Builders of enclosed grinding and deburring cells need a ready-made three-axis linear actuator gantry to carry a powered tool over the work. Today they assemble axes themselves, and abrasive metal dust soon wears out the guides and drives. They want one unit that arrives complete, bolts to their own stand with M6 screws and plugs into their control cabinet.

The cell runs two shifts in metal dust. Greasing must not require dismantling. If power fails, the tool must not drop. When raised, nothing may hang into the work area, because parts are loaded from the front. The stand is open at the rear below its mounting plane. The builder supplies the tool, the cabinet and the cable routing to it.

| Target or limit | Value |
|---|---|
| Volume | 100 a year |
| Travel, at least | 500 mm front to back, 1,000 mm across, 400 mm vertical |
| Tool mass | 35 kg |
| Speed, each axis | 500 mm/s |
| Return to a point under the same load | within 0.05 mm |
| Own mass | 80 kg at most |
| Fixed part, front to back, with drives | 1,000 mm at most |
| Height above the mounting plane, at any position | 900 mm at most |
| Fixed parts below the mounting plane | 170 mm at most |
| Supply to the drives | 220 V, 3,000 W |
| Tool's fixing (given) | six M6 screws, two rows 100 mm apart, 75 mm pitch |
| Works cost, without cabinet | €6,000 at most |

**Design reasoning**

## What the axes must push

I call front to back X, across Y and vertical Z. The vertical axis is allowed 50 kg: 35 kg of tool and 15 kg of its own body. With the saddle, Y moves about 57 kg; with the beam, X moves about 85 kg. Reaching 500 mm/s in 0.1 s takes 5 m/s².

- Z: 50 × (9.81 + 5) = 740 N
- Y: 57 × 5 = 285 N
- X: 85 × 5 = 425 N, unevenly shared when the saddle is at one end

The supply allows four 750 W servos, each giving 2.39 N·m rated and 7.2 N·m peak.

## Layout: four closed modules

Two modules lie on the stand, one forms the beam and one is the vertical ram. All share one 120 mm wide construction, so most pieces repeat.

| Choice | Alternative | Why it loses |
|---|---|---|
| Ball screws | Toothed-belt axes | A 24-tooth, 5 mm pitch pulley moves 120 mm a turn: 2.39 × 2π / 0.12 = 125 N. Z needs 740 N, hence a gearbox |
| A motor on each X module | One motor and a cross shaft | A solid 20 mm shaft, 1,270 mm long, whirls near 1,500 rpm; the screws turn at 3,000. A large tube would do, but needs angle drives and closes the rear |
| Motors folded back by a belt | Motors in line | X becomes 830 + 139 + 35 = 1,004 mm before any coupling; Z would stand 940 mm above the plane. Both break limits |
| Ram body moves, its carriage stays on the beam | Body fixed, carriage moves | A fixed body always hangs into the work area |
| Beam on edge | Beam flat | Flat, it is only 62 mm deep, with most of its metal in the floor |

The X motors fold underneath, where the stand is open. Above, they would block the bridge.

## Lengths from the travels

I take 600, 1,120 and 470 mm, which leaves room to park the tool beside the work. A body holds the stroke, the slide and the stops:

- X: 600 + 100 + 2 × (30 + 15) = 790 mm
- Y: 1,120 + 120 + 2 × (90 + 30 + 5) = 1,490 mm
- Z: 470 + 100 + 2 × (30 + 5) = 640 mm

Each buffer is 30 mm long. On Y it stands on a 90 mm post, so that it stops the ram before the ram meets a base module. The base modules are 1,120 + 120 + 120 + 2 × 15 = 1,390 mm apart between centre lines.

## Screws, and the long one's whip

X and Z use 16 mm screws of 10 mm lead. Thrust is 2.39 × 2π × 0.87 / 0.01 = 1,310 N rated and 3,940 N peak, with 87% assumed for belt and screw. Z needs 740 N.

On Y, up to 1,240 mm of screw runs free between the nut and the far bearing. A 10 mm lead would need 3,000 rpm. A 20 × 20 screw needs 1,500 rpm and still gives 650 N against 285 N. With a root of about 17.5 mm, n = 60λ²/(2πL²) × (d/4)√(E/ρ) gives 1,380 rpm if the nut only supports the screw, and 2,160 rpm if it clamps it. At the other end of travel, 1,320 mm runs free between the nut and the belt-end bearings; if these clamp the screw and the nut only supports it, the limit is 1,910 rpm. How firmly nut and bearings hold the screw is uncertain, so this needs a test at both ends. If the screw whips, Y needs a thicker one: a 25 × 25 screw turns at only 1,200 rpm, but its usual nut flange, 48 mm across flats, would fill the whole height between the beam's floor and the strip. It therefore asks for a taller beam profile, with a new slide and end blocks.

An opposed angular contact pair holds each screw at the belt end. The far bearing slides in its bore, because aluminium body and steel screw grow differently. Peak thrust must be checked against the bearing make chosen. Rolled C7 screws serve the cost aim: the brief asks for return to a point, not for absolute accuracy.

## Guides and the beam's twist

Two size 15 rails lie 77 mm apart, with two blocks each. The worst case is Z down while X and Y accelerate. The tool face is then 430 mm below the beam's centre. With the tool's mass taken at that face, tilt on the Y carriage is 35 × (9.81 × 0.154 + 5 × 0.43) + 15 × (9.81 × 0.124 + 5 × 0.235) = 164 N·m. That is 164 / 0.077 / 2 = 1.1 kN on a block. Y's acceleration turns the carriage in the plane of its rails; with blocks 60 mm apart along each rail, this adds 5 × (35 × 0.43 + 15 × 0.235) / 0.06 / 2 = 0.8 kN sideways. Weight and the smaller moments add about 0.5 kN, so a block rated at 7.8 kN carries about 2.4 kN. On the usual 50 km rating, that load all the time gives (7.8 / 2.4)³ × 50 = 1,700 km. Life in two shifts must be worked out from the builder's duty cycle.

Sag is small. With I at least 3 × 10⁶ mm⁴, 560 N at mid-span gives FL³/48EI = 0.15 mm. Twist matters more, because the load hangs in front. The beam therefore has its own die with a closed, two-cell floor. A separate backing beam would be stiffer, but it adds a long machined part and moving mass, and I reject it on cost. I estimate about 1 mm of swing at the tool, at mid-span with Z down.

## Keeping metal dust out

A 72 mm steel strip covers the 63 mm slot, held down by magnetic bands. Inside each carriage, rollers lift it 11 mm over the carriage's web and press it down again; felt wipers sweep it. At 0.15 mm thick and 60 mm radius, its stress is 190,000 × 0.15 / (2 × 60) = 240 MPa.

Bellows would take stroke from both ends and catch hot grit in their folds.

## Pieces for 100 gantries a year

A year takes about 370 m of base profile and twice that of cover, enough to pay for dies. Blocks come in hundreds, which suits milling without moulds. The aluminium bases weigh about 15 kg. Steel of the same section would add about 28 kg and break the 80 kg limit.

| Pieces | Material | Process and what it asks |
|---|---|---|
| 4 bases, 8 top covers | 6063-T6 | Extruded; rail seats milled afterwards, cover's screw ports left open |
| End blocks, slides, carriages and their ends, motor plates | 6061-T6 | Milled; bearing and nut bores H7 |
| Brackets, adapter plates | 6061-T6 | Milled from 12 mm plate |
| 8 strip clamps | 6061-T6 | Laser-cut, countersunk |
| 4 belt covers, 4 carriage lids | 5052-H32 | Laser-cut; covers folded |
| 4 bearing retainers | S355 | Laser-cut |
| 4 roller keepers | Stainless 304 | Laser-cut |
| 4 dust strips | Stainless spring steel 301 | Cut from slit coil |
| 24 strip rollers; 4 spacers | Acetal; C45 | Turned |
| 8 wipers | Felt | Laser-cut |

Rails, blocks, screws, bearings, belts, pulleys, servos, buffers and switches are bought.

## Holding the ram without power

The Z motor has a 3.2 N·m spring-applied brake. Holding 50 kg takes 490 × 0.01 / 2π = 0.78 N·m. The brake acts through the belt, so a broken belt would release the ram, and the need is missed. The design can't be released until the Z screw has a spring-applied brake of its own, which also drops in when the belt breaks with the power on. The model still lacks this brake.

Above the raised ram, 900 − 774 = 126 mm is free for it. Four things have to be worked out:

- a longer screw end, through the belt cover
- a mount stiffer than that 1.5 mm cover
- a sensor on the screw, because the motor's encoder can't see the screw once the belt has broken
- how far the ram falls before the brake bites, and the torque that stops it

## Leads and switches

Motor leads end in plugs near each motor, and the builder extends them. Each module has a home switch and two limit switches in an outside slot, so they can be moved or replaced without lifting the strip.

## Assembly and service

1. Rails go into the base, then blocks, slide with nut and screw, and top covers.
2. End blocks go on loosely. The slide is run up to each in turn, so that the nut centres it, and then the block is tightened.
3. Carriage, strip, clamps, lid and end pieces follow, then motor, belt and cover.
4. The base modules are bolted to the stand, then brackets, beam and ram. The X pair is squared by its home switches. To arrive as one unit, the gantry needs a shipping frame in place of the stand, which isn't drawn yet.

The belt is reached by four screws. Four nipples on each carriage feed guides and screw.

## Check against the brief

| Target | Verdict |
|---|---|
| Volume | Processes chosen for 100 a year |
| Travel | Met: 600 / 1,120 / 470 mm |
| 35 kg tool | To be tested: thrust, brake and, for strength, the Y guide blocks suffice by calculation with the mass at the fixing face; the guides' life and the rest of the load path are not worked out |
| 500 mm/s | To be tested: Y screw may whip near the ends of travel |
| 0.05 mm return | To be tested; the ball nuts' axial play must first be specified |
| 80 kg | Met: 66 kg estimated |
| 1,000 mm front to back | Met: 877 mm |
| 900 mm height | Met: 774 mm, ram fully up |
| 170 mm below plane | Met: 145 mm |
| Clear work area | Met for the gantry itself: raised ram ends 47 mm above the plane, and the adapter plates behind it 42 mm; the tool's own reach is the builder's |
| 220 V, 3,000 W | Met: four 750 W servos; the loads above take 1,450 × 0.5 / 0.87 = 830 W together, before rotor inertia |
| No drop on power loss | Missed: the motor's brake holds the ram only while the belt is intact |
| Tool and stand fixings | Met: M6, given tool pattern |
| Arrives as one unit | Missed until the shipping frame is designed |
| Dust, two shifts | To be tested |
| Greasing | To be tested: on Y the nozzle must enter an 18 mm gap; if none fits, the nipples must be piped out past the adapter plate |
| €6,000 | Not costed; rolled screws, shared pieces and no backing beam serve it, but suppliers' prices are needed to show it |

Three weak spots stay open: the beam's twist, to be calculated from its section and measured; the long screw's speed margin; and the X pair's reliance on two drives staying in step. The builder's controller must stop both drives when one trips or they drift apart; how much drift the bridge can bear is still to be worked out.

design.py (build123d, millimetres) builds the pieces and their assembly, and ends with product, the parts list, where each made piece names the folder of its shop programs. Its other words: bodies: what moves as one, the first standing still; joins: how the copies of a body hold; joints: a tree, each at 0 in the pose drawn; couples: gears, screws, belts and cables; cables: drawn only; order: each copy with the way it comes from, and how far; show: about six seconds of the product at work; stands: false if it is held, hung or bolted down; mounted: what a wall, door or bench holds; bends: pressed aside as the other moves; yearly: how many are made in a year; spec: the ratings, loads, sizes and flows of such a product; drives: what moves each axis; tools: tool points with their payload. Part 1 of 3:

FILE: design.py
"""Three-axis gantry of four strip-sealed ball screw modules.

In a module x runs from the idle end to the drive end, y across, and z from the base face to the strip.
"""
import math
from collections import defaultdict, namedtuple

from build123d import *


# ---- Metric screws (ISO 262, ISO 273, ISO 4762)
PITCH = {3: 0.5, 4: 0.7, 5: 0.8, 6: 1}
TAP_DRILL = {3: 2.5, 4: 3.3, 5: 4.2, 6: 5}
CLEARANCE = {3: 3.4, 4: 4.5, 5: 5.5, 6: 6.6}
COUNTERBORE = {3: 6.5, 4: 8, 5: 9.5, 6: 11}
COUNTERSINK_M3, BUTTON_HEAD = 6.8, 2.2  # ISO 10642 M3, ISO 7380 M4
HEAD = {3: 5.5, 4: 7, 5: 8.5, 6: 10}
HEX_KEY = {3: 2.5, 4: 3, 5: 4, 6: 5}
RUN_OUT = 3  # pitches of tap drill under a blind thread
REAM_STOCK, REAM_RUN_OUT = 0.2, 1
LEAD_IN = 0.5

# ---- The two beds: floor of the nut's channel and its half width, rail pad as extruded and as milled, floor beside the rails,
# heights of the screw and of the buffers, length of the slide, and the turn of the nut's flats from level
Bed = namedtuple("Bed", "floor floor_y pad_top rail_seat gutter axis buffer_z slide nut_turn")
OPEN_BED = Bed(5, 27.5, 13.5, 12, 11, 30, 46, 100, 90)  # the nut's flats pass between the guide blocks
HOLLOW_BED = Bed(14, 22.5, 21.5, 18, 21.5, 37, 50, 120, 0)  # the beam's floor is a closed box against the ram's twist

# ---- Ball screws with DIN 69051 flanged nuts, their bearings and keys, and the bed that each lies in
Bearing = namedtuple("Bearing", "bore outside width inner_ring")
Screw = namedtuple("Screw", "d lead nut_d nut_length flange flats circle bolt fixed floating seat key keyway lock_nut groove bed")
SCREW_16 = Screw(16, 10, 28, 57, 48, 40, 38, 5, Bearing(12, 28, 8, 17.1), Bearing(10, 26, 8, 15.1), 10, 3, 1.8, 19, 9.6, OPEN_BED)
SCREW_20 = Screw(20, 20, 36, 55, 58, 44, 47, 6, Bearing(15, 32, 9, 20.4), Bearing(15, 32, 9, 20.4), 12, 4, 2.5, 22, 14.3, HOLLOW_BED)
NUT_FLANGE, NUT_PLAY = 10, 0.02  # the nut's body is g6

# ---- The three module lengths: profile, stroke, carriage as drawn, screw, M6 mounting holes, clips on the switch leads,
# and how far past the stroke the limits trip, so that they are still on when the slide rests on its buffers
Module = namedtuple("Module", "name length stroke carriage screw mounts clips limit_past")
SPAN = 1390  # between the centre lines of the base modules
BRACKET_BOLT_X = 25
X_MOUNTS = [-260, -100, 60, 220]  # clear of the motor
Y_MOUNTS = [s * x for s in (-1, 1) for x in (100, 300, 500, SPAN / 2 - BRACKET_BOLT_X, SPAN / 2 + BRACKET_BOLT_X)]
X_MODULE = Module("X", 790, 600, 45, SCREW_16, X_MOUNTS, 3, 5)
Y_MODULE = Module("Y", 1490, 1120, 65, SCREW_20, Y_MOUNTS, 6, 1)  # the ram stops 15 short of each base module
Z_MODULE = Module("Z", 640, 470, -200, SCREW_16, [-270, -195, -120], 3, 1)

# ---- Base profile
WIDTH, HEIGHT = 120, 62
WALL, WALL_TOP = 3, 51
TONGUE, TONGUE_TOP = 1.5, 53.5
RECESS_Y, RECESS = 32, 1  # relief in the base face
SIDE_GROOVE_Z, SIDE_GROOVE, SIDE_GROOVE_DEEP = 7, 3, 2
CHANNEL_Y, CHANNEL_R = 27.5, 4  # room for the nut
CELL_Y, CELL_R = 28.5, 2  # the two cells of the hollow bed
PAD_Y = 46.5  # outer edge of the rail seats
RAIL_FLOAT = 0.5  # the second rail stands off its shoulder
MOUNT_Y = 50
MOUNT_THREAD = 13  # in the hollow bed; the open one is tapped right through

# ---- Low size 15 profile rail guide
RAIL_Y, RAIL_PITCH, RAIL_END = 38.5, 60, 20
RAIL_W, RAIL_H, RAIL_SINK = 15, 12.5, 5.3
GUIDE_W, GUIDE_H, GUIDE_GAP, GUIDE_L, GUIDE_STEEL, GUIDE_HOLES, GUIDE_THREAD = 34, 24, 4.5, 56.8, 39.8, 26, 6
GUIDE_X = 30
GUIDE_PORT_X, GUIDE_PORT_DEEP = -24, 4  # top grease port in the end cap that faces the other block
SEAL_BORE, SEAL_CORD, SEAL_SEAT_D, SEAL_SEAT = 3, 1.5, 6.2, 1.15  # its O-ring, squeezed by the slide

# ---- Top cover, magnetic band and dust strip
SLOT_Y, LIP = 31.5, 3
COVER_PLAY, COVER_BOTTOM = 0.2, 50  # fork over the wall's tongue
PORT_Y, PORT_Z, PORT_D, PORT_SLIT = 50, 54, 9, 2.1
C_SLOT_Y, C_SLOT_Z, C_SLOT_D, C_SLOT_MOUTH = 57.4, 57, 4.2, 3  # the standard 4 mm C-slot for magnetic switches, open to the side
BAND_Y, BAND_W, BAND_T = 34.3, 3, 1.5
STRIP_W = 72
STRIP_T = 0.15  # slit coil with rounded edges
STRIP_RISE, CROWN_R, FOOT_R, STRIP_SLOPE = 11, 85, 60, 15  # its arch through the carriage
STRIP_TAIL, STRIP_HOLE = 18, 6  # under each clamp, where wide holes let it be laid slack-free
CLAMP_T, CLAMP_HOLE_X, CLAMP_HOLES_Y, CLAMP_THREAD = 3, 6, (-25, 0, 25), 5.6

# ---- End blocks
BLOCK_T = 20
BLOCK_BOLT_Y, BLOCK_BOLT_Z, BLOCK_SINK, BLOCK_THREAD = 44, 4.5, 5.5, 12
BLOCK_BOLTS = [(side * x, y) for side in (-1, 1) for x, y in ((PORT_Y, PORT_Z), (BLOCK_BOLT_Y, BLOCK_BOLT_Z))]
BLOCK_DOWELS = [(-33, 6), (33, 6)]
BLOCK_DOWEL_HOLE = 4.4  # in the profile: the pins guide a block on, and leave it room to be centred on the screw
BLOCK_RELIEF = 0.3  # so that a centred block never stands proud of the base face
DOWEL, DOWEL_L, DOWEL_DEEP = 4, 12, 6.5  # ISO 2338 m6
DOWEL_GRIP = 0.02  # the hole that keeps a dowel is reamed this much under
DOWEL_SLIP = 0.03  # and the hole that slips over it this much over
BUFFER_Y, BUFFER_D, BUFFER_L = 36, 16, 30  # on X and Z they can be squeezed by half before any metal meets
BUFFER_STUD, BUFFER_STUD_L, BUFFER_THREAD = 6, 8, 10.5
POST_L, POST_FLATS = 90, 10  # the beam's buffers stand on posts, and stop the ram before it meets a base module
PILOT_D, PILOT_H, PILOT_PLAY = 36, 3, 0.05  # centres the motor plate
BEARING_NIP = 0.3  # the bearing pair stands proud by more than its width can fall short, so the retainer clamps it
SHOULDER = 2
IDLE_POCKET, IDLE_BEARING_AT = 16, 2
RETAINER_W, RETAINER_H, RETAINER_T, RETAINER_R, RETAINER_BORE = 42, 44, 6, 4, 24.5  # the guide blocks pass on each side of it
RETAINER_BOLTS = [(x, y) for x in (-10, 10) for y in (-17.5, 17.5)]
RETAINER_THREAD = 9
LOCK_NUT_AT, LOCK_NUT_H = 4, 8  # beyond the drive block

# ---- Inner slide
NECK_Y, NECK_TOP = 30.5, 60.5
SEAT_Y, SEAT_Z, SEAT_PLAY = 44.5, 57, 0.5
WING_Y, WING_TOP, GUIDE_GRIP = 55.5, 49, 3
HOUSING_GAP, HOUSING_FLOAT = 1, 0.2
NUT_BORE_DEEP, NUT_THREAD, SCREW_ROOM = 48, 12, 4
CARRIAGE_BOLTS, CARRIAGE_THREAD = [(x, y) for x in (-29, 29) for y in (-21, 21)], 10
CARRIAGE_DOWELS = [(0, -20), (0, 20)]
GREASE_D, OUTLET_D, WING_WAY, PLUG_THREAD = 3, 2, 3.5, 6.5
GUIDE_GREASE_X, GUIDE_GREASE_Y, SCREW_GREASE_X, SCREW_GREASE_Y, NUT_PORT_X = 0, 27, -10, 24, -25
MAGNET_X, MAGNET_Y, MAGNET_L, MAGNET_W, MAGNET_T, MAGNET_PLAY = 30, 51, 10, 5, 3, 0.2
HOUSING_Y = RAIL_Y - GUIDE_W / 2
OUTLETS_X = -GUIDE_X - GUIDE_PORT_X, GUIDE_X + GUIDE_PORT_X
GUIDE_BOLTS = [(sx * GUIDE_X + dx * GUIDE_HOLES / 2, sy * RAIL_Y + dy * GUIDE_HOLES / 2) for sx in (-1, 1) for sy in (-1, 1) for dx in (-1, 1) for dy in (-1, 1)]
WING_NOTCHES = [(x, y + math.copysign(COUNTERBORE[4] / 2, y)) for x, y in GUIDE_BOLTS if abs(y) > RAIL_Y]  # the outer counterbores open to the edge
MAGNET_POCKETS = [(MAGNET_X, -MAGNET_Y), (MAGNET_X, MAGNET_Y)]

# ---- Carriage
CARRIAGE_L, CARRIAGE_W, CARRIAGE_BOTTOM, CARRIAGE_TOP = 110, 110, 63, 80
PASSAGE_Y = 37  # the strip runs between the load bars
WEB_X, WEB_TOP, TONGUE_X = 23.5, 68.5, 35.5
STEPS = [(WEB_X, 66.9), (29.5, 65.2)]  # start and height; web and steps stay 1 under the strip's free curve
OPENING_R, CARRIAGE_BOLT_SEAT = 3.1, 61
LEDGE_Y, LEDGE_Z, LID_T, LID_R, LID_LAP, LID_PLAY = 40, 76, 1.5, 2.5, 2, 0.3
LOAD_Y = 47
LOAD_BOLTS = [(x, y) for x in (-40, 40) for y in (-LOAD_Y, LOAD_Y)]
LOAD_DOWELS = [(21, -LOAD_Y), (21, LOAD_Y)]
LOAD_DOWEL, LOAD_DOWEL_L = 6, 16  # ISO 2338
NIPPLE_Z, NIPPLE_SHANK, NIPPLE_THREAD = 67, 4, 5.5  # DIN 3405, M5
CROSS_WAY_D, CROSS_WAY_Z, DOWN_WAY_D, GROOVE_W, GROOVE_DEEP = 2.5, 66.2, 2, 2.5, 1.2  # grease ways
GREASE_FEEDS = [(GUIDE_GREASE_X, GUIDE_GREASE_Y), (SCREW_GREASE_X, SCREW_GREASE_Y)]
GREASE_GROOVES = [*[[(x, side * GUIDE_GREASE_Y) for x in OUTLETS_X] for side in (-1, 1)],
                  [(SCREW_GREASE_X, -SCREW_GREASE_Y), (SCREW_GREASE_X, SCREW_GREASE_Y)], [(SCREW_GREASE_X, 0), (NUT_PORT_X, 0)]]
END_L, END_TOP, END_CHAMFER = 20, 79.6, 1
END_FOOT, END_UNDERSIDE, END_ROOF = 10, 65.6, 73  # beyond its feet it passes over the strip clamp
END_BOLT_Y, END_BOLT_Z, END_SINK, END_THREAD = 46, 71, 6, 7
ROLLER_D, ROLLER_L, JOURNAL_D, JOURNAL_L, ROLLER_PLAY = 10, 24, 3, 4, 0.3
JOURNAL_SLOT, ROLLER_POCKET, POCKET_R = 3.2, 12, 2.1
LIFT_X, PRESS_Y = 17, 17.5  # rollers under and over the strip
KEEPER_X, KEEPER_Y, KEEPER_T, KEEPER_PLAY, KEEPER_THREAD = 19.5, 19, 2, 0.5, 6  # shuts the journals of the lifting rollers in
KEEPER_BOLTS = [(0, -10), (0, 10)]
WIPER_T, WIPER_LIP, WIPER_PLAY = 4, 3, 0.2  # felt, thicker than the gap over the strip
STRIP_RAMP = (STRIP_RISE - (CROWN_R + FOOT_R) * (1 - math.cos(math.radians(STRIP_SLOPE)))) / math.sin(math.radians(STRIP_SLOPE))
PRESS_X = (CROWN_R + FOOT_R) * math.sin(math.radians(STRIP_SLOPE)) + STRIP_RAMP * math.cos(math.radians(STRIP_SLOPE))
LIFT_Z = HEIGHT + STRIP_T / 2 + STRIP_RISE - CROWN_R + math.sqrt((CROWN_R - STRIP_T / 2 - ROLLER_D / 2) ** 2 - LIFT_X**2)
PRESS_Z = HEIGHT + STRIP_T + ROLLER_D / 2
END_AXLE = PRESS_X - CARRIAGE_L / 2
JOURNAL_REACH = ROLLER_L / 2 + JOURNAL_L + JOURNAL_SLOT / 2
ROLLER_FLOOR = LIFT_Z - ROLLER_D / 2 - 0.5
KEEPER_Z = LIFT_Z - JOURNAL_D / 2 + JOURNAL_SLOT
LID_ROOF = LEDGE_Z + LID_T + 0.2

# ---- Home and limit switches: they slide in the C-slot of one cover, and the slide's magnet trips them through it
SWITCH_NOSE, SWITCH_TAIL, SWITCH_W, SWITCH_H = 4, 19, 2.9, 4.4
SWITCH_REACH = 6.5  # a switch is on while the middle of the magnet is this near its sensing spot
HOME_AT = 45  # as delivered, inward from the lower limit
SWITCH_LEAD_D, SWITCH_PLUG_D, SWITCH_PLUG_L = 2, 8, 28  # each lead ends in an M8 plug of its own
LEAD_LANES, LEAD_RAMP = (18, 30, 42), 14  # on the outer wall of X, under the beam and on the right of Z
CLIP_L, CLIP_W, CLIP_T, CLIP_RIM, CLIP_MARGIN = 15, 5, 1.8, 0.5, 120  # the clips shut the leads into the slot

# ---- Belt box, in its own frame: origin on the screw axis, x toward the motor, z away from the module
BOX_L, BOX_W, BOX_H, BOX_END = 198, 90, 47, 25
BOX_OFFSET, BEAM_BOX_OFFSET = (BOX_W - WIDTH) / 2, 3  # on X and Z one side is flush with the module
BOX_T, BOX_R, BOX_RIM, BOX_CORNER_GAP = 1.5, 1.5, 0.2, 0.4
BOX_BOLT_Y, BOX_BOLT_Z, BOX_THREAD = 26, 7, 8
PLATE_T, PLATE_R, PLATE_END_PLAY, PLATE_SIDE_PLAY = 15, 3, 0.05, 0.2
PLATE_BOLTS = [(x, y) for x in (-17, 17) for y in (-17, 17)]
PLATE_SINK, PLATE_THREAD = 5.5, 12
TENSION = 2  # the motor slides this far each way
MOTOR_PILOT_SLOT, MOTOR_PILOT_DEEP, PULLEY_SLOT = 70.2, 3.5, 48
NUT_RECESS_W, NUT_RECESS_L, NUT_RECESS_DEEP = 10.2, 18.5, 5.5  # keeps an ISO 4032 M6 nut from turning
PLATE_X0, PLATE_X1 = -BOX_END + BOX_T + PLATE_END_PLAY, BOX_L - BOX_END - BOX_T - PLATE_END_PLAY
PLATE_W = BOX_W - 2 * (BOX_T + PLATE_SIDE_PLAY)

# ---- HTD 5M belt drive, 1:1
BELT_PITCH, BELT_W, BELT_TEETH, BELT_BACK, BELT_LAND = 5, 15, 72, 1.17, 0.57
BELT_TOOTH = [(0.58, 1.94), (1.07, 1.61), (1.44, 0.97), (1.8, 0)]
PULLEY_TEETH, PULLEY_OD, PULLEY_GROOVE, PULLEY_FLANGE_D, PULLEY_FLANGE = 24, 37.05, 2.16, 42, 1.5
PULLEY_L, PULLEY_HUB = 28, 8
BELT_Z = 26
HUB_KEYWAY, KEY_CHAMFER = {3: 1.4, 4: 1.8, 6: 2.8}, {3: 0.2, 4: 0.2, 6: 0.3}  # DIN 6885
KEY_L, KEY_Z, MOTOR_KEY_L, MOTOR_KEY_Z = 20, 32, 25, 20
SET_SCREW_L = 5
PITCH_R = PULLEY_TEETH * BELT_PITCH / (2 * math.pi)
CENTRES = (BELT_TEETH - PULLEY_TEETH) * BELT_PITCH / 2
PULLEY_MID = (PULLEY_HUB + PULLEY_L) / 2
PULLEY_AT = BELT_Z + PULLEY_MID - PULLEY_L  # shoulder of the screw's pulley seat

# ---- 750 W servo with the standard 80 mm flange: pilot 70, four holes on 90, shaft 19 x 35
MOTOR_W, MOTOR_FLANGE, MOTOR_PILOT, MOTOR_CIRCLE = 80, 8, 70, 90
MOTOR_SHAFT, MOTOR_SHAFT_L, MOTOR_KEY, MOTOR_KEYWAY = 19, 35, 6, 3.5
MOTOR_BODY, BRAKE_L, ENCODER_L, ENCODER_W, ENCODER_H = 113, 39, 26, 50, 64
MOTOR_RELIEF, FIN_L, FIN_PITCH = 25, 9, 7
TERMINAL_AT, TERMINAL_L, TERMINAL_W, TERMINAL_H = 53, 52, 48, 14
TERMINAL_BOLT_AT, TERMINAL_BOLT_Y, TERMINAL_NOTCH = 16, 15, 7
GLAND_L, GLAND_X, POWER_GLAND_Y, BRAKE_GLAND_Y, OUTLET_X = 8, 47, -10, 8, 45
MOTOR_BOLT = MOTOR_CIRCLE / 2 * math.cos(math.radians(45))
MOTOR_BOLTS = [(x, y) for x in (-MOTOR_BOLT, MOTOR_BOLT) for y in (-MOTOR_BOLT, MOTOR_BOLT)]
RATED_TORQUE, PEAK_TORQUE, EFFICIENCY, SPEED = 2.39, 7.2, 0.87, 500

# ---- Beam brackets and adapter plates
STOCK_T, SINK_M5, SINK_M6 = 12, 5.5, 6.5
BRACKET_W, FOOT_CHAMFER = 110, 1
FOOT_FRONT, FOOT_REAR = 75, 95  # from the carriage's middle
UPRIGHT_AT = 50  # the beam's back, behind the carriage's middle
UPRIGHT_BOLTS_X, UPRIGHT_DOWELS_X, BRACKET_THREAD = (-41, 0, 41), (-12, 12), 12
RIB_X, RIB_H, RIB_TOP, RIB_TOE = 41, 118, 10, 4
RIB_BOLTS_Z, RIB_FOOT_BOLT = (32, 91), 17
CHAIN_HOLES = [(x, z) for x in (-51, 51) for z in (84, 104)]  # M3, for a drag chain bracket
RIB_L = FOOT_REAR - UPRIGHT_AT - STOCK_T
BEAM_BOLTS = [(x, WIDTH / 2 + z) for x in (-BRACKET_BOLT_X, BRACKET_BOLT_X) for z in (-MOUNT_Y, MOUNT_Y)]
ADAPTER_H = 220
ADAPTER_BOLTS = [(x, y) for x in (-50, 50) for y in (-100, 100)]
ADAPTER_DOWELS = [(-20, -20), (20, 20)]
ADAPTER_HOLES = [(-12.5, 100), (12.5, 100), (-12.5, -100), (12.5, -100), (0, 85), (-30, 85), (0, 65), (-30, 65)]  # M4, for drag chain brackets
MOUNT_Z = BOX_L - BOX_END - OPEN_BED.axis + BUTTON_HEAD  # the base modules' belt boxes hang this far below the mounting plane

LOW = (Align.CENTER, Align.CENTER, Align.MIN)
HIGH = (Align.CENTER, Align.CENTER, Align.MAX)


# ======== Holes: each goes down from the current locations

def drilled(d, depth):
    Cylinder(d / 2, depth, align=HIGH, mode=Mode.SUBTRACT)


def tapped(size, depth):
    drilled(size, depth)
    drilled(TAP_DRILL[size], depth + RUN_OUT * PITCH[size])


def tapped_to_point(size, depth):
    """A tapped hole whose drill point opens into something."""
    tapped(size, depth)
    with Locations((0, 0, -depth - RUN_OUT * PITCH[size])):
        Cone(0, TAP_DRILL[size] / 2, 0.3 * TAP_DRILL[size], align=HIGH, mode=Mode.SUBTRACT)


def reamed(d, depth):
    drilled(d, depth)
    drilled(round(d - REAM_STOCK, 1), depth + REAM_RUN_OUT)


def counterbored(size, through, sink):
    drilled(CLEARANCE[size], through)
    drilled(COUNTERBORE[size], sink)


def lead_in(d):
    Cone(d / 2, d / 2 + LEAD_IN, LEAD_IN, align=HIGH, mode=Mode.SUBTRACT)


def facing(normal, *points):
    """Locations at these points, whose z is the outward normal of the face."""
    return Locations(*[Plane(origin=p, z_dir=normal).location for p in points])


def on_top(z, points):
    return Locations(*[(x, y, z) for x, y in points])


def underneath(z, points):
    return facing((0, 0, -1), *[(x, y, z) for x, y in points])


# ======== Sizes and patterns that depend on the module

def rail_holes(m):
    each_way = int((m.length / 2 - RAIL_END) // RAIL_PITCH)
    return [k * RAIL_PITCH for k in range(-each_way, each_way + 1)]


def switch_spots(m):
    """Lower limit, home and upper limit: the sensing spot of each, and the way its lead leaves."""
    limit = m.stroke / 2 + m.limit_past + SWITCH_REACH
    return [(MAGNET_X - limit, 1), (MAGNET_X - limit + HOME_AT, 1), (MAGNET_X + limit, -1)]


def clip_spots(m):
    reach = m.stroke / 2 - CLIP_MARGIN
    return [MAGNET_X - reach + 2 * reach * k / (m.clips - 1) for k in range(m.clips)]


def buffer_spots(s):
    return [(-BUFFER_Y, s.bed.buffer_z), (BUFFER_Y, s.bed.buffer_z)]


def wing_z(s):
    """The slide's seat on the guide blocks."""
    return s.bed.rail_seat + GUIDE_H


def motor_spot(s):
    """The motor's axis in the belt box."""
    aside = BEAM_BOX_OFFSET if s is Y_MODULE.screw else BOX_OFFSET
    return math.sqrt(CENTRES**2 - aside**2), aside


def nut_bolts(s):
    off = s.circle / 2 * math.cos(math.radians(45))
    return [(y, z) for y in (-off, off) for z in (-off, off)]


def fixed_seat(s):
    """Depth of the bearing pair's seat in the drive block."""
    return 2 * s.fixed.width - BEARING_NIP


# ======== Extruded pieces

def base_section(bed):
    side, inside = WIDTH / 2, WIDTH / 2 - WALL
    groove_low, groove_high = SIDE_GROOVE_Z - SIDE_GROOVE / 2, SIDE_GROOVE_Z + SIDE_GROOVE / 2
    pad = [] if bed is HOLLOW_BED else [(PAD_Y, bed.gutter), (PAD_Y, bed.pad_top)]
    half = [(RECESS_Y - RECESS, RECESS), (RECESS_Y, 0), (side, 0), (side, groove_low), (side - SIDE_GROOVE_DEEP, groove_low),
            (side - SIDE_GROOVE_DEEP, groove_high), (side, groove_high), (side, WALL_TOP), (inside + TONGUE, WALL_TOP),
            (inside + TONGUE, TONGUE_TOP), (inside, TONGUE_TOP), (inside, bed.gutter), *pad, (CHANNEL_Y, bed.pad_top), (bed.floor_y, bed.floor)]
    with BuildSketch() as section:
        Polygon(*half, *[(-y, z) for y, z in reversed(half)], align=None)
        fillet([v for v in section.vertices() if abs(v.Y - bed.floor) < 0.01], CHANNEL_R)
        fillet([v for v in section.vertices() if abs(abs(v.X) - side) < 0.01], 0.5)
        if bed is HOLLOW_BED:
            with Locations((0, (RECESS + bed.floor) / 2)):
                with GridLocations(CELL_Y + WALL / 2, 0, 2, 1):
                    RectangleRounded(CELL_Y - WALL / 2, bed.floor - RECESS - 2 * WALL, CELL_R, mode=Mode.SUBTRACT)
    return section.sketch


def make_base(m):
    end, bed = m.length / 2, m.screw.bed
    section = base_section(bed)
    with BuildPart() as base:
        extrude(Plane.YZ * section, amount=end, both=True)
        for side, shoulder in ((-1, RAIL_Y - RAIL_W / 2), (1, RAIL_Y - RAIL_W / 2 - RAIL_FLOAT)):  # rail seats
            with Locations((0, side * (shoulder + PAD_Y) / 2, bed.rail_seat)):
                Box(m.length, PAD_Y - shoulder, bed.pad_top - bed.rail_seat, align=LOW, mode=Mode.SUBTRACT)
        with on_top(bed.rail_seat, [(x, y) for x in rail_holes(m) for y in (-RAIL_Y, RAIL_Y)]):
            drilled(4, bed.rail_seat)
        with underneath(0, [(x, y) for x in m.mounts for y in (-MOUNT_Y, MOUNT_Y)]):
            if bed is HOLLOW_BED:
                tapped(6, MOUNT_THREAD)
            else:
                drilled(6, bed.gutter)
        for way in (-1, 1):
            with facing((way, 0, 0), *[(way * end, y, BLOCK_BOLT_Z) for y in (-BLOCK_BOLT_Y, BLOCK_BOLT_Y)]):
                tapped(5, BLOCK_THREAD)
            with facing((way, 0, 0), *[(way * end, y, z) for y, z in BLOCK_DOWELS]):
                drilled(BLOCK_DOWEL_HOLE, DOWEL_DEEP)
    return base.part


def cover_section():
    side, inside, boss = WIDTH / 2, WIDTH / 2 - WALL, PORT_Y - PORT_D / 2
    fork_in, fork_out, fork_top = inside - COVER_PLAY, inside + TONGUE + COVER_PLAY, TONGUE_TOP + COVER_PLAY
    with BuildSketch() as section:
        Polygon((SLOT_Y, HEIGHT), (SLOT_Y, HEIGHT - LIP), (boss, HEIGHT - LIP), (boss, COVER_BOTTOM), (fork_in, COVER_BOTTOM), (fork_in, fork_top),
                (fork_out, fork_top), (fork_out, WALL_TOP), (side, WALL_TOP), (side, HEIGHT), align=None)
        fillet(section.vertices().group_by(Axis.Y)[-1].sort_by(Axis.X)[-1], 1.5)
        fillet([v for v in section.vertices() if abs(v.X - boss) < 0.01], 2)
        with Locations((BAND_Y, HEIGHT)):
            Rectangle(BAND_W + 0.2, 2 * BAND_T, mode=Mode.SUBTRACT)
        with Locations((PORT_Y, PORT_Z)):  # open screw port at the core size of M5
            Circle(TAP_DRILL[5] / 2, mode=Mode.SUBTRACT)
            Rectangle(PORT_SLIT, PORT_D, align=(Align.CENTER, Align.MAX), mode=Mode.SUBTRACT)
        with Locations((C_SLOT_Y, C_SLOT_Z)):
            Circle(C_SLOT_D / 2, mode=Mode.SUBTRACT)
            Rectangle(C_SLOT_D, C_SLOT_MOUTH, align=(Align.MIN, Align.CENTER), mode=Mode.SUBTRACT)
    return section.sketch


def make_top_cover(m):
    section = cover_section()
    with BuildPart() as cover:
        extrude(Plane.YZ * section, amount=m.length / 2, both=True)
        for way in (-1, 1):
            with facing((way, 0, 0), (way * m.length / 2, PORT_Y, PORT_Z)):
                drilled(5, BLOCK_THREAD)
    return cover.part


# ======== Dust strip and its clamp

def strip_holes(m):
    return [(way * (m.length / 2 + CLAMP_HOLE_X), y) for way in (-1, 1) for y in CLAMP_HOLES_Y]


def make_dust_strip(m):
    # Flat when free; it has here the elastic arch that the rollers give it
    end, c, a = m.length / 2 + STRIP_TAIL, m.carriage, math.radians(STRIP_SLOPE)
    with BuildPart() as strip:
        with BuildSketch(Plane.XZ):
            with BuildLine():
                for z in (0, STRIP_T):
                    crown_r, foot_r = CROWN_R - STRIP_T / 2 + z, FOOT_R + STRIP_T / 2 - z
                    crests = [(c + way * crown_r * math.sin(a), z + STRIP_RISE - crown_r * (1 - math.cos(a))) for way in (-1, 1)]
                    ThreePointArc(crests[0], (c, z + STRIP_RISE), crests[1])
                    for way, crest in zip((-1, 1), crests):
                        foot = (c + way * (PRESS_X - foot_r * math.sin(a)), z + foot_r * (1 - math.cos(a)))
                        Line(crest, foot)
                        TangentArc((c + way * PRESS_X, z), foot, tangent=(-way, 0))
                        Line((c + way * PRESS_X, z), (way * end, z))
                for way in (-1, 1):
                    Line((way * end, 0), (way * end, STRIP_T))
            make_face()
        extrude(amount=STRIP_W / 2, both=True)
        with on_top(STRIP_T, strip_holes(m)):
            drilled(STRIP_HOLE, STRIP_T)
    return strip.part


def make_strip_clamp():
    with BuildPart() as clamp:
        Box(BLOCK_T, WIDTH, CLAMP_T, align=(Align.MIN, Align.CENTER, Align.MIN))
        with on_top(CLAMP_T, [(CLAMP_HOLE_X, y) for y in CLAMP_HOLES_Y]):
            CounterSinkHole(CLEARANCE[3] / 2, COUNTERSINK_M3 / 2, counter_sink_angle=90)
    return clamp.part


# ======== End blocks: x across the module, y its height, z = 0 on the profile's end

def end_block_body(s):
    with BuildPart() as block:
        with Locations((0, BLOCK_RELIEF, 0)):
            Box(WIDTH, HEIGHT - BLOCK_RELIEF, BLOCK_T, align=(Align.CENTER, Align.MIN, Align.MIN))
        with on_top(BLOCK_T, BLOCK_BOLTS):
            counterbored(5, BLOCK_T, BLOCK_SINK)
        with on_top(BLOCK_T, [(-BLOCK_BOLT_Y, 0), (BLOCK_BOLT_Y, 0)]):  # the lower counterbores open to the base face
            Box(COUNTERBORE[5], 2 * BLOCK_BOLT_Z, BLOCK_SINK, align=HIGH, mode=Mode.SUBTRACT)
        with underneath(0, BLOCK_DOWELS):
            reamed(DOWEL - DOWEL_GRIP, DOWEL_L / 2)
        with underneath(0, buffer_spots(s)):
            tapped(BUFFER_STUD, BUFFER_THREAD)
        with facing((0, 1, 0), *[(x, HEIGHT, CLAMP_HOLE_X) for x in CLAMP_HOLES_Y]):
            tapped(3, CLAMP_THREAD)
    return block.part


def make_idle_block(s):
    body = end_block_body(s)
    with BuildPart() as block:
        add(body)
        with underneath(0, [(0, s.bed.axis)]):  # H7; the outer ring is free to slide
            drilled(s.floating.outside, IDLE_POCKET)
            lead_in(s.floating.outside)
    return block.part


def make_drive_block(s):
    body = end_block_body(s)
    with BuildPart() as block:
        add(body)
        with Locations((0, s.bed.axis, BLOCK_T)):
            Cylinder((PILOT_D - PILOT_PLAY) / 2, PILOT_H, align=LOW)
        chamfer(block.edges().group_by(Axis.Z)[-1], LEAD_IN)
        with underneath(0, [(0, s.bed.axis)]):  # H7 seat of the angular contact pair
            drilled(s.fixed.outside, fixed_seat(s))
            drilled(s.fixed.outside - 2 * SHOULDER, BLOCK_T + PILOT_H)
            lead_in(s.fixed.outside)
        with underneath(0, [(x, s.bed.axis + y) for x, y in RETAINER_BOLTS]):
            tapped(4, RETAINER_THREAD)
        with on_top(BLOCK_T, [(x, s.bed.axis + y) for x, y in PLATE_BOLTS]):
            tapped(5, PLATE_THREAD)
    return block.part


def make_bearing_retainer():
    with BuildPart() as retainer:
        with BuildSketch():
            RectangleRounded(RETAINER_W, RETAINER_H, RETAINER_R)
            Circle(RETAINER_BORE / 2, mode=Mode.SUBTRACT)
            with Locations(*RETAINER_BOLTS):
                Circle(CLEARANCE[4] / 2, mode=Mode.SUBTRACT)
        extrude(amount=RETAINER_T)
    return retainer.part


def spacer_sizes(s):
    """Bore, outside and length of the ring between the bearing pair and the lock nut."""
    return s.fixed.bore + 0.1, s.fixed.bore + 5, BLOCK_T - fixed_seat(s) + LOCK_NUT_AT


def make_bearing_spacer(s):
    bore, outside, length = spacer_sizes(s)
    with BuildPart() as spacer:
        Cylinder(outside / 2, length, align=LOW)
        Hole(bore / 2)
        chamfer(spacer.edges().filter_by(GeomType.CIRCLE), 0.3)
    return spacer.part


# ======== Slide and carriage, at their heights in the module

def make_inner_slide(s):
    end, axis, bottom, wing = s.bed.slide / 2, s.bed.axis, s.bed.floor + HOUSING_GAP, wing_z(s)
    half = [(WING_Y, wing), (WING_Y, WING_TOP), (SEAT_Y, WING_TOP), (SEAT_Y, SEAT_Z), (NECK_Y, SEAT_Z), (NECK_Y, NECK_TOP)]
    with BuildPart() as slide:
        with BuildSketch(Plane.YZ):  # the master row of blocks lies against the nut housing
            Polygon((-HOUSING_Y, wing), (-HOUSING_Y, bottom), (HOUSING_Y - HOUSING_FLOAT, bottom), (HOUSING_Y - HOUSING_FLOAT, wing),
                    *half, *[(-y, z) for y, z in reversed(half)], align=None)
        extrude(amount=end, both=True)
        with Locations((0, 0, SEAT_Z)):  # seat of the carriage
            Box(2 * (TONGUE_X + SEAT_PLAY), 2 * NECK_Y, NECK_TOP - SEAT_Z, align=LOW, mode=Mode.SUBTRACT)
        with on_top(NECK_TOP, GUIDE_BOLTS):
            counterbored(4, NECK_TOP - wing, NECK_TOP - wing - GUIDE_GRIP)
        with on_top(wing + GUIDE_GRIP, WING_NOTCHES):
            Box(COUNTERBORE[4], COUNTERBORE[4], WING_TOP - wing, align=LOW, mode=Mode.SUBTRACT)
        with BuildSketch(Plane.XY.offset(WING_TOP)):  # the magnet goes on the side of the switches
            with Locations(*MAGNET_POCKETS):
                SlotCenterToCenter(MAGNET_L, MAGNET_W + MAGNET_PLAY)
        extrude(amount=-MAGNET_T, mode=Mode.SUBTRACT)
        with on_top(SEAT_Z, CARRIAGE_BOLTS):
            tapped(5, CARRIAGE_THREAD)
        with on_top(SEAT_Z, CARRIAGE_DOWELS):
            reamed(DOWEL - DOWEL_GRIP, DOWEL_L / 2)
        with facing((-1, 0, 0), (-end, 0, axis)):  # H7 pilot of the ball nut
            drilled(s.nut_d, NUT_BORE_DEEP)
            drilled(s.d + SCREW_ROOM, 2 * end)
            lead_in(s.nut_d)
        with facing((-1, 0, 0), *[(-end, y, axis + z) for y, z in nut_bolts(s)]):
            tapped(s.bolt, NUT_THREAD)
        for side in (-1, 1):  # a grease way to each block: down, across the wing, and out onto the block's port
            with on_top(SEAT_Z, [(x, side * GUIDE_GREASE_Y) for x in OUTLETS_X]):
                drilled(GREASE_D, SEAT_Z - wing - WING_WAY)
            with facing((0, side, 0), *[(x, side * WING_Y, wing + WING_WAY) for x in OUTLETS_X]):
                drilled(4, PLUG_THREAD)
                drilled(TAP_DRILL[4], WING_Y - GUIDE_GREASE_Y + GREASE_D)
            with underneath(wing, [(x, side * RAIL_Y) for x in OUTLETS_X]):
                drilled(OUTLET_D, WING_WAY)
        with on_top(SEAT_Z, [(NUT_PORT_X, 0)]):  # and one onto the nut's oil hole, which the pilot fit seals
            drilled(GREASE_D, SEAT_Z - axis)
    return slide.part


def make_carriage():
    bar = CARRIAGE_TOP - CARRIAGE_BOTTOM
    with BuildPart() as carriage:
        with Locations((0, 0, CARRIAGE_BOTTOM)):
            Box(CARRIAGE_L, CARRIAGE_W, bar, align=LOW)
        with Locations((0, 0, SEAT_Z)):  # tongue that reaches through the slot
            Box(2 * TONGUE_X, 2 * NECK_Y, CARRIAGE_BOTTOM - SEAT_Z, align=LOW)
        with Locations((0, 0, LEDGE_Z)):
            Box(CARRIAGE_L, 2 * LEDGE_Y, bar, align=LOW, mode=Mode.SUBTRACT)
        with Locations((0, 0, WEB_TOP)):
            Box(CARRIAGE_L, 2 * PASSAGE_Y, bar, align=LOW, mode=Mode.SUBTRACT)
        for start, floor in (*STEPS, (TONGUE_X, CARRIAGE_BOTTOM)):  # stepped, then open, where the strip comes down
            with BuildSketch(Plane.XY.offset(floor)):
                with Locations(*[(way * (start + CARRIAGE_L / 2), 0) for way in (-1, 1)]):
                    RectangleRounded(CARRIAGE_L, 2 * PASSAGE_Y, OPENING_R)
            extrude(amount=bar, mode=Mode.SUBTRACT)
        with Locations((0, 0, KEEPER_Z)):
            Box(CARRIAGE_L, 2 * KEEPER_Y, bar, align=LOW, mode=Mode.SUBTRACT)
        with on_top(KEEPER_Z, KEEPER_BOLTS):
            tapped(3, KEEPER_THREAD)
        with BuildSketch(Plane.XY.offset(ROLLER_FLOOR)):
            with Locations((-LIFT_X, 0), (LIFT_X, 0)):
                RectangleRounded(ROLLER_POCKET, ROLLER_L + 2 * ROLLER_PLAY, POCKET_R)
        extrude(amount=bar, mode=Mode.SUBTRACT)
        with BuildSketch(Plane.XY.offset(LIFT_Z - JOURNAL_D / 2)):
            with Locations((-LIFT_X, 0), (LIFT_X, 0)):
                SlotOverall(2 * JOURNAL_REACH, JOURNAL_SLOT, rotation=90)
        extrude(amount=bar, mode=Mode.SUBTRACT)
        with on_top(WEB_TOP, CARRIAGE_BOLTS):
            counterbored(5, WEB_TOP - SEAT_Z, WEB_TOP - CARRIAGE_BOLT_SEAT)
        with underneath(SEAT_Z, CARRIAGE_DOWELS):
            reamed(DOWEL + DOWEL_SLIP, DOWEL_DEEP)
        with on_top(CARRIAGE_TOP, LOAD_BOLTS):
            drilled(6, bar)
        with on_top(CARRIAGE_TOP, LOAD_DOWELS):
            reamed(LOAD_DOWEL - DOWEL_GRIP, LOAD_DOWEL_L / 2)
        for way in (-1, 1):
            with facing((way, 0, 0), *[(way * CARRIAGE_L / 2, y, END_BOLT_Z) for y in (-END_BOLT_Y, END_BOLT_Y)]):
                tapped(3, END_THREAD)
            for x, y in GREASE_FEEDS:  # from each nipple inward, and down into a groove
                with facing((0, way, 0), (x, way * CARRIAGE_W / 2, NIPPLE_Z)):
                    tapped_to_point(5, NIPPLE_THREAD)
                with facing((0, way, 0), (x, way * CARRIAGE_W / 2, CROSS_WAY_Z)):
                    drilled(CROSS_WAY_D, CARRIAGE_W / 2 - y + CROSS_WAY_D / 2)
                with underneath(SEAT_Z, [(x, way * y)]):
                    drilled(DOWN_WAY_D, CROSS_WAY_Z - SEAT_Z)
        with BuildSketch(Plane.XY.offset(SEAT_Z)):  # the slide shuts these grooves, with flange sealant
            for a, b in GREASE_GROOVES:
                SlotCenterPoint((Vector(a) + Vector(b)) / 2, b, GROOVE_W)
        extrude(amount=GROOVE_DEEP, mode=Mode.SUBTRACT)
    return carriage.part


def lid_size():
    return CARRIAGE_L + 2 * (LID_LAP - LID_PLAY), 2 * (LEDGE_Y - LID_PLAY)


def make_carriage_lid():
    with BuildPart() as lid:  # lies on the carriage's ledges, its ends under the end pieces
        with BuildSketch():
            RectangleRounded(*lid_size(), LID_R)
        extrude(amount=LID_T)
    return lid.part


def make_carriage_end():
    """x = 0 on the carriage's end face, z = 0 under its feet."""
    high, raised = END_TOP - CARRIAGE_BOTTOM, END_UNDERSIDE - CARRIAGE_BOTTOM
    with BuildPart() as end:
        Box(END_L, CARRIAGE_W, high, align=(Align.MIN, Align.CENTER, Align.MIN))
        chamfer(end.edges().filter_by(Axis.Z).group_by(Axis.X)[-1], END_CHAMFER)
        for start, wide in ((0, 2 * PASSAGE_Y), (END_FOOT, CARRIAGE_W)):  # room for the wiper and the strip clamp
            with Locations((start, 0, 0)):
                Box(END_L, wide, raised, align=(Align.MIN, Align.CENTER, Align.MIN), mode=Mode.SUBTRACT)
        with BuildSketch():  # room for the lid
            with Locations((LID_LAP, 0)):
                RectangleRounded(END_L, 2 * (LEDGE_Y + LID_PLAY), POCKET_R, align=(Align.MAX, Align.CENTER))
        extrude(amount=LID_ROOF - CARRIAGE_BOTTOM, mode=Mode.SUBTRACT)
        with BuildSketch():
            with Locations((0, -PRESS_Y), (0, PRESS_Y)):
                RectangleRounded(2 * END_AXLE + ROLLER_POCKET, ROLLER_L + 2 * ROLLER_PLAY, POCKET_R)
        extrude(amount=END_ROOF - CARRIAGE_BOTTOM, mode=Mode.SUBTRACT)
        with BuildSketch():
            with Locations((END_AXLE, 0)):
                SlotOverall(2 * (PRESS_Y + JOURNAL_REACH), JOURNAL_SLOT, rotation=90)
        extrude(amount=PRESS_Z + JOURNAL_D / 2 - CARRIAGE_BOTTOM, mode=Mode.SUBTRACT)
        with facing((1, 0, 0), *[(END_L, y, END_BOLT_Z - CARRIAGE_BOTTOM) for y in (-END_BOLT_Y, END_BOLT_Y)]):
            counterbored(3, END_L, END_SINK)
    return end.part


def wiper_outline():
    """An E whose back wipes the strip ahead of the pressing rollers, and whose arms shut their journals in."""
    back, side, window = END_AXLE + ROLLER_D / 2 + WIPER_PLAY, PASSAGE_Y - WIPER_PLAY, ROLLER_L / 2 + ROLLER_PLAY + WIPER_PLAY
    half = [(back + WIPER_LIP, side), (LID_LAP, side), (LID_LAP, PRESS_Y + window), (back, PRESS_Y + window), (back, PRESS_Y - window), (LID_LAP, PRESS_Y - window)]
    return half + [(x, -y) for x, y in reversed(half)]


def make_wiper():
    with BuildPart() as wiper:
        with BuildSketch():
            Polygon(*wiper_outline(), align=None)
        extrude(amount=WIPER_T)
    return wiper.part


def keeper_outline():
    """An H whose arms lie over the journals."""
    notch_x, notch_y, side = LIFT_X - ROLLER_POCKET / 2, ROLLER_L / 2 + ROLLER_PLAY + KEEPER_PLAY, KEEPER_Y - KEEPER_PLAY
    half = [(KEEPER_X, -side), (KEEPER_X, -notch_y), (notch_x, -notch_y), (notch_x, notch_y), (KEEPER_X, notch_y), (KEEPER_X, side)]
    return half + [(-x, -y) for x, y in half]


def make_roller_keeper():
    with BuildPart() as keeper:
        with BuildSketch():
            Polygon(*keeper_outline(), align=None)
        extrude(amount=KEEPER_T)
        with on_top(KEEPER_T, KEEPER_BOLTS):
            CounterSinkHole(CLEARANCE[3] / 2, COUNTERSINK_M3 / 2, counter_sink_angle=90)
    return keeper.part


def make_strip_roller():
    with BuildPart() as roller:
        Cylinder(ROLLER_D / 2, ROLLER_L)
        chamfer(roller.edges().filter_by(GeomType.CIRCLE), LEAD_IN)
        Cylinder(JOURNAL_D / 2, ROLLER_L + 2 * JOURNAL_L)
    return roller.part


# ======== Belt box

def make_motor_plate(s):
    motor_x, middle = motor_spot(s)
    bolts = [(motor_x + x, middle + y) for x, y in MOTOR_BOLTS]
    with BuildPart() as plate:
        with BuildSketch():
            with Locations(((PLATE_X0 + PLATE_X1) / 2, middle)):
                RectangleRounded(PLATE_X1 - PLATE_X0, PLATE_W, PLATE_R)
            Circle(PILOT_D / 2, mode=Mode.SUBTRACT)
            with Locations((motor_x, middle)):
                SlotCenterToCenter(2 * TENSION, PULLEY_SLOT, mode=Mode.SUBTRACT)
            with Locations(*bolts):
                SlotCenterToCenter(2 * TENSION, CLEARANCE[6], mode=Mode.SUBTRACT)
        extrude(amount=PLATE_T)
        with BuildSketch():
            with Locations((motor_x, middle)):
                SlotCenterToCenter(2 * TENSION, MOTOR_PILOT_SLOT)
        extrude(amount=MOTOR_PILOT_DEEP, mode=Mode.SUBTRACT)
        with BuildSketch(Plane.XY.offset(PLATE_T)):
            with Locations(*bolts):
                SlotOverall(NUT_RECESS_L, NUT_RECESS_W)
        extrude(amount=-NUT_RECESS_DEEP, mode=Mode.SUBTRACT)
        with on_top(PLATE_T, PLATE_BOLTS):
            counterbored(5, PLATE_T, PLATE_SINK)
        with underneath(0, [(0, 0)]):
            lead_in(PILOT_D)
        for way, x in ((-1, PLATE_X0), (1, PLATE_X1)):
            with facing((way, 0, 0), *[(x, middle + y, BOX_BOLT_Z) for y in (-BOX_BOLT_Y, BOX_BOLT_Y)]):
                tapped(4, BOX_THREAD)
    return plate.part


def make_belt_cover():
    """A tray folded from one sheet, lying on its outer face."""
    bend, high = BOX_R + BOX_T, BOX_H - BOX_RIM
    with BuildPart() as cover:
        for plane, across, along in ((Plane.YZ, BOX_W, BOX_L), (Plane.XZ, BOX_L, BOX_W)):
            with BuildSketch(plane) as channel:
                Rectangle(across, high, align=(Align.CENTER, Align.MIN))
                fillet(channel.vertices().group_by(Axis.Y)[0], bend)
                with Locations((0, BOX_T)):
                    RectangleRounded(across - 2 * BOX_T, 2 * high, BOX_R, align=(Align.CENTER, Align.MIN), mode=Mode.SUBTRACT)
            extrude(amount=along / 2 - bend, both=True)
        with on_top(bend, [(0, way * (BOX_W - BOX_T) / 2) for way in (-1, 1)]):  # the long sides reach past the ends and close the corners
            Box(BOX_L, BOX_T, high - bend, align=LOW)
        with on_top(bend, [(way * (BOX_L - BOX_T) / 2, 0) for way in (-1, 1)]):
            Box(BOX_T, BOX_W - 2 * (BOX_T + BOX_CORNER_GAP), high - bend, align=LOW)
        for way in (-1, 1):
            with facing((way, 0, 0), *[(way * BOX_L / 2, y, BOX_H - BOX_BOLT_Z) for y in (-BOX_BOLT_Y, BOX_BOLT_Y)]):
                drilled(CLEARANCE[4], BOX_T)
    return cover.part


# ======== Beam brackets and adapter plates

FOOT_BOLTS = [(x, UPRIGHT_AT + STOCK_T / 2) for x in UPRIGHT_BOLTS_X] + [(x, UPRIGHT_AT + STOCK_T + RIB_FOOT_BOLT) for x in (-RIB_X, RIB_X)]
FOOT_DOWELS = [(x, UPRIGHT_AT + STOCK_T / 2) for x in UPRIGHT_DOWELS_X]
CROSS_BOLTS = [(y, x) for x, y in LOAD_BOLTS]  # the carriage's pattern, where the module runs along a plate's y
CROSS_DOWELS = [(y, x) for x, y in LOAD_DOWELS]
RIB_BOLTS = [(x, z) for x in (-RIB_X, RIB_X) for z in RIB_BOLTS_Z]


def make_bracket_foot():
    with BuildPart() as foot:
        with Locations((0, -FOOT_FRONT, 0)):
            Box(BRACKET_W, FOOT_FRONT + FOOT_REAR, STOCK_T, align=(Align.CENTER, Align.MIN, Align.MIN))
        chamfer(foot.edges().filter_by(Axis.Z), FOOT_CHAMFER)
        with on_top(STOCK_T, CROSS_BOLTS):
            counterbored(6, STOCK_T, SINK_M6)
        with on_top(STOCK_T, CROSS_DOWELS):
            drilled(LOAD_DOWEL + DOWEL_SLIP, STOCK_T)
        with on_top(STOCK_T, FOOT_DOWELS):
            reamed(DOWEL - DOWEL_GRIP, DOWEL_L / 2)
        with underneath(0, FOOT_BOLTS):
            counterbored(5, STOCK_T, SINK_M5)
    return foot.part


def make_bracket_upright():
    """y = 0 on the foot; the beam lies against its face z = STOCK_T."""
    with BuildPart() as upright:
        Box(BRACKET_W, WIDTH, STOCK_T, align=(Align.CENTER, Align.MIN, Align.MIN))
        with on_top(STOCK_T, BEAM_BOLTS):
            drilled(CLEARANCE[6], STOCK_T)
        with on_top(STOCK_T, RIB_BOLTS):
            counterbored(5, STOCK_T, SINK_M5)
        with on_top(STOCK_T, CHAIN_HOLES):
            drilled(3, STOCK_T)
        with facing((0, -1, 0), *[(x, 0, STOCK_T / 2) for x in UPRIGHT_BOLTS_X]):
            tapped(5, BRACKET_THREAD)
        with facing((0, -1, 0), *[(x, 0, STOCK_T / 2) for x in UPRIGHT_DOWELS_X]):
            reamed(DOWEL + DOWEL_SLIP, DOWEL_DEEP)
    return upright.part


RIB_OUTLINE = [(0, 0), (RIB_L, 0), (RIB_L, RIB_TOE), (RIB_TOP, RIB_H), (0, RIB_H)]


def make_bracket_rib():
    with BuildPart() as rib:
        with BuildSketch():
            Polygon(*RIB_OUTLINE, align=None)
        extrude(amount=STOCK_T)
        with facing((-1, 0, 0), (0, RIB_BOLTS_Z[0], STOCK_T / 2)):
            tapped(5, BRACKET_THREAD)
        with facing((-1, 0, 0), (0, RIB_BOLTS_Z[1], STOCK_T / 2)):  # its drill comes out through the slope
            drilled(5, BRACKET_THREAD)
            drilled(TAP_DRILL[5], RIB_L)
        with facing((0, -1, 0), (RIB_FOOT_BOLT, 0, STOCK_T / 2)):
            tapped(5, BRACKET_THREAD)
    return rib.part


def make_beam_adapter():
    """z = 0 on the Y carriage."""
    with BuildPart() as plate:
        Box(WIDTH, ADAPTER_H, STOCK_T, align=LOW)
        with on_top(STOCK_T, LOAD_BOLTS):
            counterbored(6, STOCK_T, SINK_M6)
        with on_top(STOCK_T, ADAPTER_BOLTS):
            drilled(CLEARANCE[6], STOCK_T)
        with on_top(STOCK_T, LOAD_DOWELS):
            drilled(LOAD_DOWEL + DOWEL_SLIP, STOCK_T)
        with on_top(STOCK_T, ADAPTER_DOWELS):
            reamed(DOWEL - DOWEL_GRIP, DOWEL_L / 2)
        with on_top(STOCK_T, ADAPTER_HOLES):
            drilled(4, STOCK_T)
    return plate.part


RAM_DOWELS = [(-x, y) for x, y in ADAPTER_DOWELS]  # the two adapters lie face to face


def make_ram_adapter():
    """z = 0 on the Z carriage."""
    with BuildPart() as plate:
        Box(WIDTH, ADAPTER_H, STOCK_T, align=LOW)
        with on_top(STOCK_T, CROSS_BOLTS):
            counterbored(6, STOCK_T, SINK_M6)
        with on_top(STOCK_T, ADAPTER_BOLTS):
            drilled(6, STOCK_T)
        with on_top(STOCK_T, CROSS_DOWELS):
            drilled(LOAD_DOWEL + DOWEL_SLIP, STOCK_T)
        with on_top(STOCK_T, RAM_DOWELS):
            reamed(DOWEL + DOWEL_SLIP, DOWEL_DEEP)
    return plate.part


# ======== Bought: guides, ball screws, bearings

def rail_section(play):
    w, waist = RAIL_W / 2 + play, RAIL_W / 2 - 1.8 + play
    half = [(w, -play), (w, 4.5), (waist, 6.3), (waist, 8), (w, 9.8), (w, RAIL_H - 0.8 + play), (w - 0.8, RAIL_H + play)]
    with BuildSketch() as section:
        Polygon(*half, *[(-y, z) for y, z in reversed(half)], align=None)
    return section.sketch


def make_rail(m):
    section = rail_section(0)
    with BuildPart() as rail:
        extrude(Plane.YZ * section, amount=m.length / 2 - 1, both=True)
        with on_top(RAIL_H, [(x, 0) for x in rail_holes(m)]):
            drilled(CLEARANCE[4], RAIL_H)
            drilled(7.5, RAIL_SINK)
    return rail.part


GUIDE_TAPS = [(x * GUIDE_HOLES / 2, y * GUIDE_HOLES / 2) for x in (-1, 1) for y in (-1, 1)]


def make_guide_block():
    section = rail_section(0.1)
    with BuildPart() as block:
        with Locations((0, 0, GUIDE_GAP)):
            Box(GUIDE_STEEL, GUIDE_W, GUIDE_H - GUIDE_GAP, align=LOW)
            Box(GUIDE_L, GUIDE_W - 1, GUIDE_H - GUIDE_GAP - 0.5, align=LOW)  # end caps with the ball returns and seals
        extrude(Plane.YZ * section, amount=GUIDE_L, both=True, mode=Mode.SUBTRACT)
        with on_top(GUIDE_H, GUIDE_TAPS):
            drilled(4, GUIDE_THREAD)
        with Locations((GUIDE_PORT_X, 0, GUIDE_H)):  # grease port, into the ball returns
            drilled(SEAL_SEAT_D, SEAL_SEAT)
            drilled(OUTLET_D, GUIDE_PORT_DEEP)
    return block.part

def thread_length(m):
    return m.length + IDLE_BEARING_AT - BEARING_NIP


JOURNAL_END = BEARING_NIP + BLOCK_T + PULLEY_AT  # from the screw's shoulder


def make_ball_screw(m):
    """z = 0 at the shoulder of the fixed bearings; the ball thread lies below it."""
    s, length = m.screw, thread_length(m)
    with BuildPart() as screw:
        Cylinder(s.d / 2, length, align=HIGH)
        Cylinder(s.fixed.bore / 2, JOURNAL_END, align=LOW)
        Cylinder(s.seat / 2, JOURNAL_END + PULLEY_L - 0.5, align=LOW)
        Cylinder(s.floating.bore / 2, length + s.floating.width + 3.5, align=HIGH)
        ends = screw.edges().filter_by(GeomType.CIRCLE).sort_by(Axis.Z)
        chamfer([ends[0], ends[-1]], LEAD_IN)
        with BuildSketch(Plane.XY.offset(-length - s.floating.width)):  # DIN 471 groove
            Circle(s.d / 2)
            Circle(s.groove / 2, mode=Mode.SUBTRACT)
        extrude(amount=-1.1, mode=Mode.SUBTRACT)
        with BuildSketch(Plane.YZ.offset(s.seat / 2 - s.keyway)):  # DIN 6885 keyway
            with Locations((0, BEARING_NIP + BLOCK_T + KEY_Z)):
                SlotOverall(KEY_L, s.key, rotation=90)
        extrude(amount=s.keyway, mode=Mode.SUBTRACT)
    return screw.part


def make_ball_nut(s):
    """z = 0 on the flange's seat; the oil hole faces along y."""
    with BuildPart() as nut:
        Cylinder(s.flange / 2, NUT_FLANGE, align=HIGH)
        Box(s.flange, s.flats, NUT_FLANGE, rotation=(0, 0, s.bed.nut_turn), align=HIGH, mode=Mode.INTERSECT)
        Cylinder((s.nut_d - NUT_PLAY) / 2, s.nut_length - NUT_FLANGE, align=LOW)
        chamfer(nut.edges().group_by(Axis.Z)[-1], 0.8)
        Hole(s.d / 2 + 0.2)
        with on_top(0, nut_bolts(s)):
            drilled(CLEARANCE[s.bolt], NUT_FLANGE)
        with PolarLocations(s.circle / 2, 2, start_angle=s.bed.nut_turn):
            drilled(CLEARANCE[s.bolt], NUT_FLANGE)
        with facing((0, 1, 0), (0, s.nut_d / 2, s.bed.slide / 2 + NUT_PORT_X)):
            drilled(GREASE_D, s.nut_d / 2)
    return nut.part


def make_ring(bore, outside, width):
    with BuildPart() as ring:
        Cylinder(outside / 2, width, align=LOW)
        Hole(bore / 2)
    return ring.part


def make_inner_ring(b):
    return make_ring(b.bore, b.inner_ring, b.width)


def make_outer_ring(b):
    with BuildPart() as ring:  # with its balls and seals
        Cylinder(b.outside / 2, b.width, align=LOW)
        chamfer(ring.edges().filter_by(GeomType.CIRCLE), 0.3)
        Hole(b.inner_ring / 2 + 0.1)
        with Locations((0, 0, 0), (0, 0, b.width)):
            Cylinder(b.outside / 2 - 2, 0.6, mode=Mode.SUBTRACT)
    return ring.part


def make_lock_nut(s):
    with BuildPart() as nut:
        Box(s.lock_nut, s.lock_nut, LOCK_NUT_H, align=LOW)
        Cylinder(0.6 * s.lock_nut, LOCK_NUT_H, align=LOW, mode=Mode.INTERSECT)
        Hole(s.fixed.bore / 2)
    return nut.part


def make_circlip(s):
    inner, lug = s.groove / 2, 3.3
    with BuildPart() as clip:
        with BuildSketch():
            with Locations((0, 0.4)):
                Circle(inner + 1.6)
            Rectangle(8.4, inner + lug, align=(Align.CENTER, Align.MAX))
            Circle(inner + lug, mode=Mode.INTERSECT)
            Circle(inner, mode=Mode.SUBTRACT)
            Rectangle(2.4, inner + 2 * lug, align=(Align.CENTER, Align.MAX), mode=Mode.SUBTRACT)
            with Locations((-2.7, -inner - 1.2), (2.7, -inner - 1.2)):
                Circle(0.75, mode=Mode.SUBTRACT)
        extrude(amount=1)
    return clip.part


# ======== Bought: belt drive and motor

def hub_d(bore):
    return 34 if bore == MOTOR_SHAFT else 27


def make_pulley(bore, key):
    """Only the motor's pulley has flanges, so the belt slides onto the other from the side."""
    with BuildSketch() as groove:
        Polygon((0.3, 1.63), (-PULLEY_GROOVE, 1.53), (-PULLEY_GROOVE, -1.53), (0.3, -1.63), align=None)
        fillet(groove.vertices().sort_by(Axis.X)[:2], 1.48)
    with BuildPart() as pulley:
        with BuildSketch(Plane.XY.offset(PULLEY_HUB)):
            Circle(PULLEY_OD / 2)
            with PolarLocations(PULLEY_OD / 2, PULLEY_TEETH):
                add(groove.sketch, mode=Mode.SUBTRACT)
        extrude(amount=PULLEY_L - PULLEY_HUB)
        if bore == MOTOR_SHAFT:
            with Locations((0, 0, PULLEY_HUB), (0, 0, PULLEY_L - PULLEY_FLANGE)):
                Cylinder(PULLEY_FLANGE_D / 2, PULLEY_FLANGE, align=LOW)
        Cylinder(hub_d(bore) / 2, PULLEY_HUB, align=LOW)
        Hole(bore / 2)
        Box(bore / 2 + HUB_KEYWAY[key], key, PULLEY_L, align=(Align.MIN, Align.CENTER, Align.MIN), mode=Mode.SUBTRACT)
        with facing((-1, 0, 0), (0, 0, PULLEY_HUB / 2)):  # set screws on the key and on the shaft
            drilled(4, hub_d(bore))
        with facing((0, -1, 0), (0, 0, PULLEY_HUB / 2)):
            drilled(4, hub_d(bore))
    return pulley.part


def belt_point(s, h):
    """The point s along the pitch line, clockwise from the top of the first pulley, and h outside it."""
    lap = CENTRES + math.pi * PITCH_R
    way, s = (1, s) if s < lap else (-1, s - lap)
    turn = max(s - CENTRES, 0) / PITCH_R
    return CENTRES / 2 + way * (min(s, CENTRES) - CENTRES / 2 + (PITCH_R + h) * math.sin(turn)), way * (PITCH_R + h) * math.cos(turn)


def make_belt():
    tooth = [(-u, -BELT_LAND - deep) for u, deep in reversed(BELT_TOOTH)] + [(u, -BELT_LAND - deep) for u, deep in BELT_TOOTH]
    with BuildPart() as belt:
        with BuildSketch():
            with Locations((CENTRES / 2, 0)):
                SlotCenterToCenter(CENTRES, 2 * (PITCH_R + BELT_BACK))
            Polygon(*[belt_point((k + 0.5) * BELT_PITCH + u, h) for k in range(BELT_TEETH) for u, h in tooth][::-1], align=None, mode=Mode.SUBTRACT)
        extrude(amount=BELT_W / 2, both=True)
    return belt.part


def make_key(width, length):
    """DIN 6885 A; z = 0 on the keyway's floor."""
    with BuildPart() as key:
        with BuildSketch():
            SlotOverall(length, width)
        extrude(amount=width)
        chamfer(key.faces().sort_by(Axis.Z)[0].edges() + key.faces().sort_by(Axis.Z)[-1].edges(), KEY_CHAMFER[width])
    return key.part


def motor_length(brake):
    return MOTOR_BODY + (BRAKE_L if brake else 0)
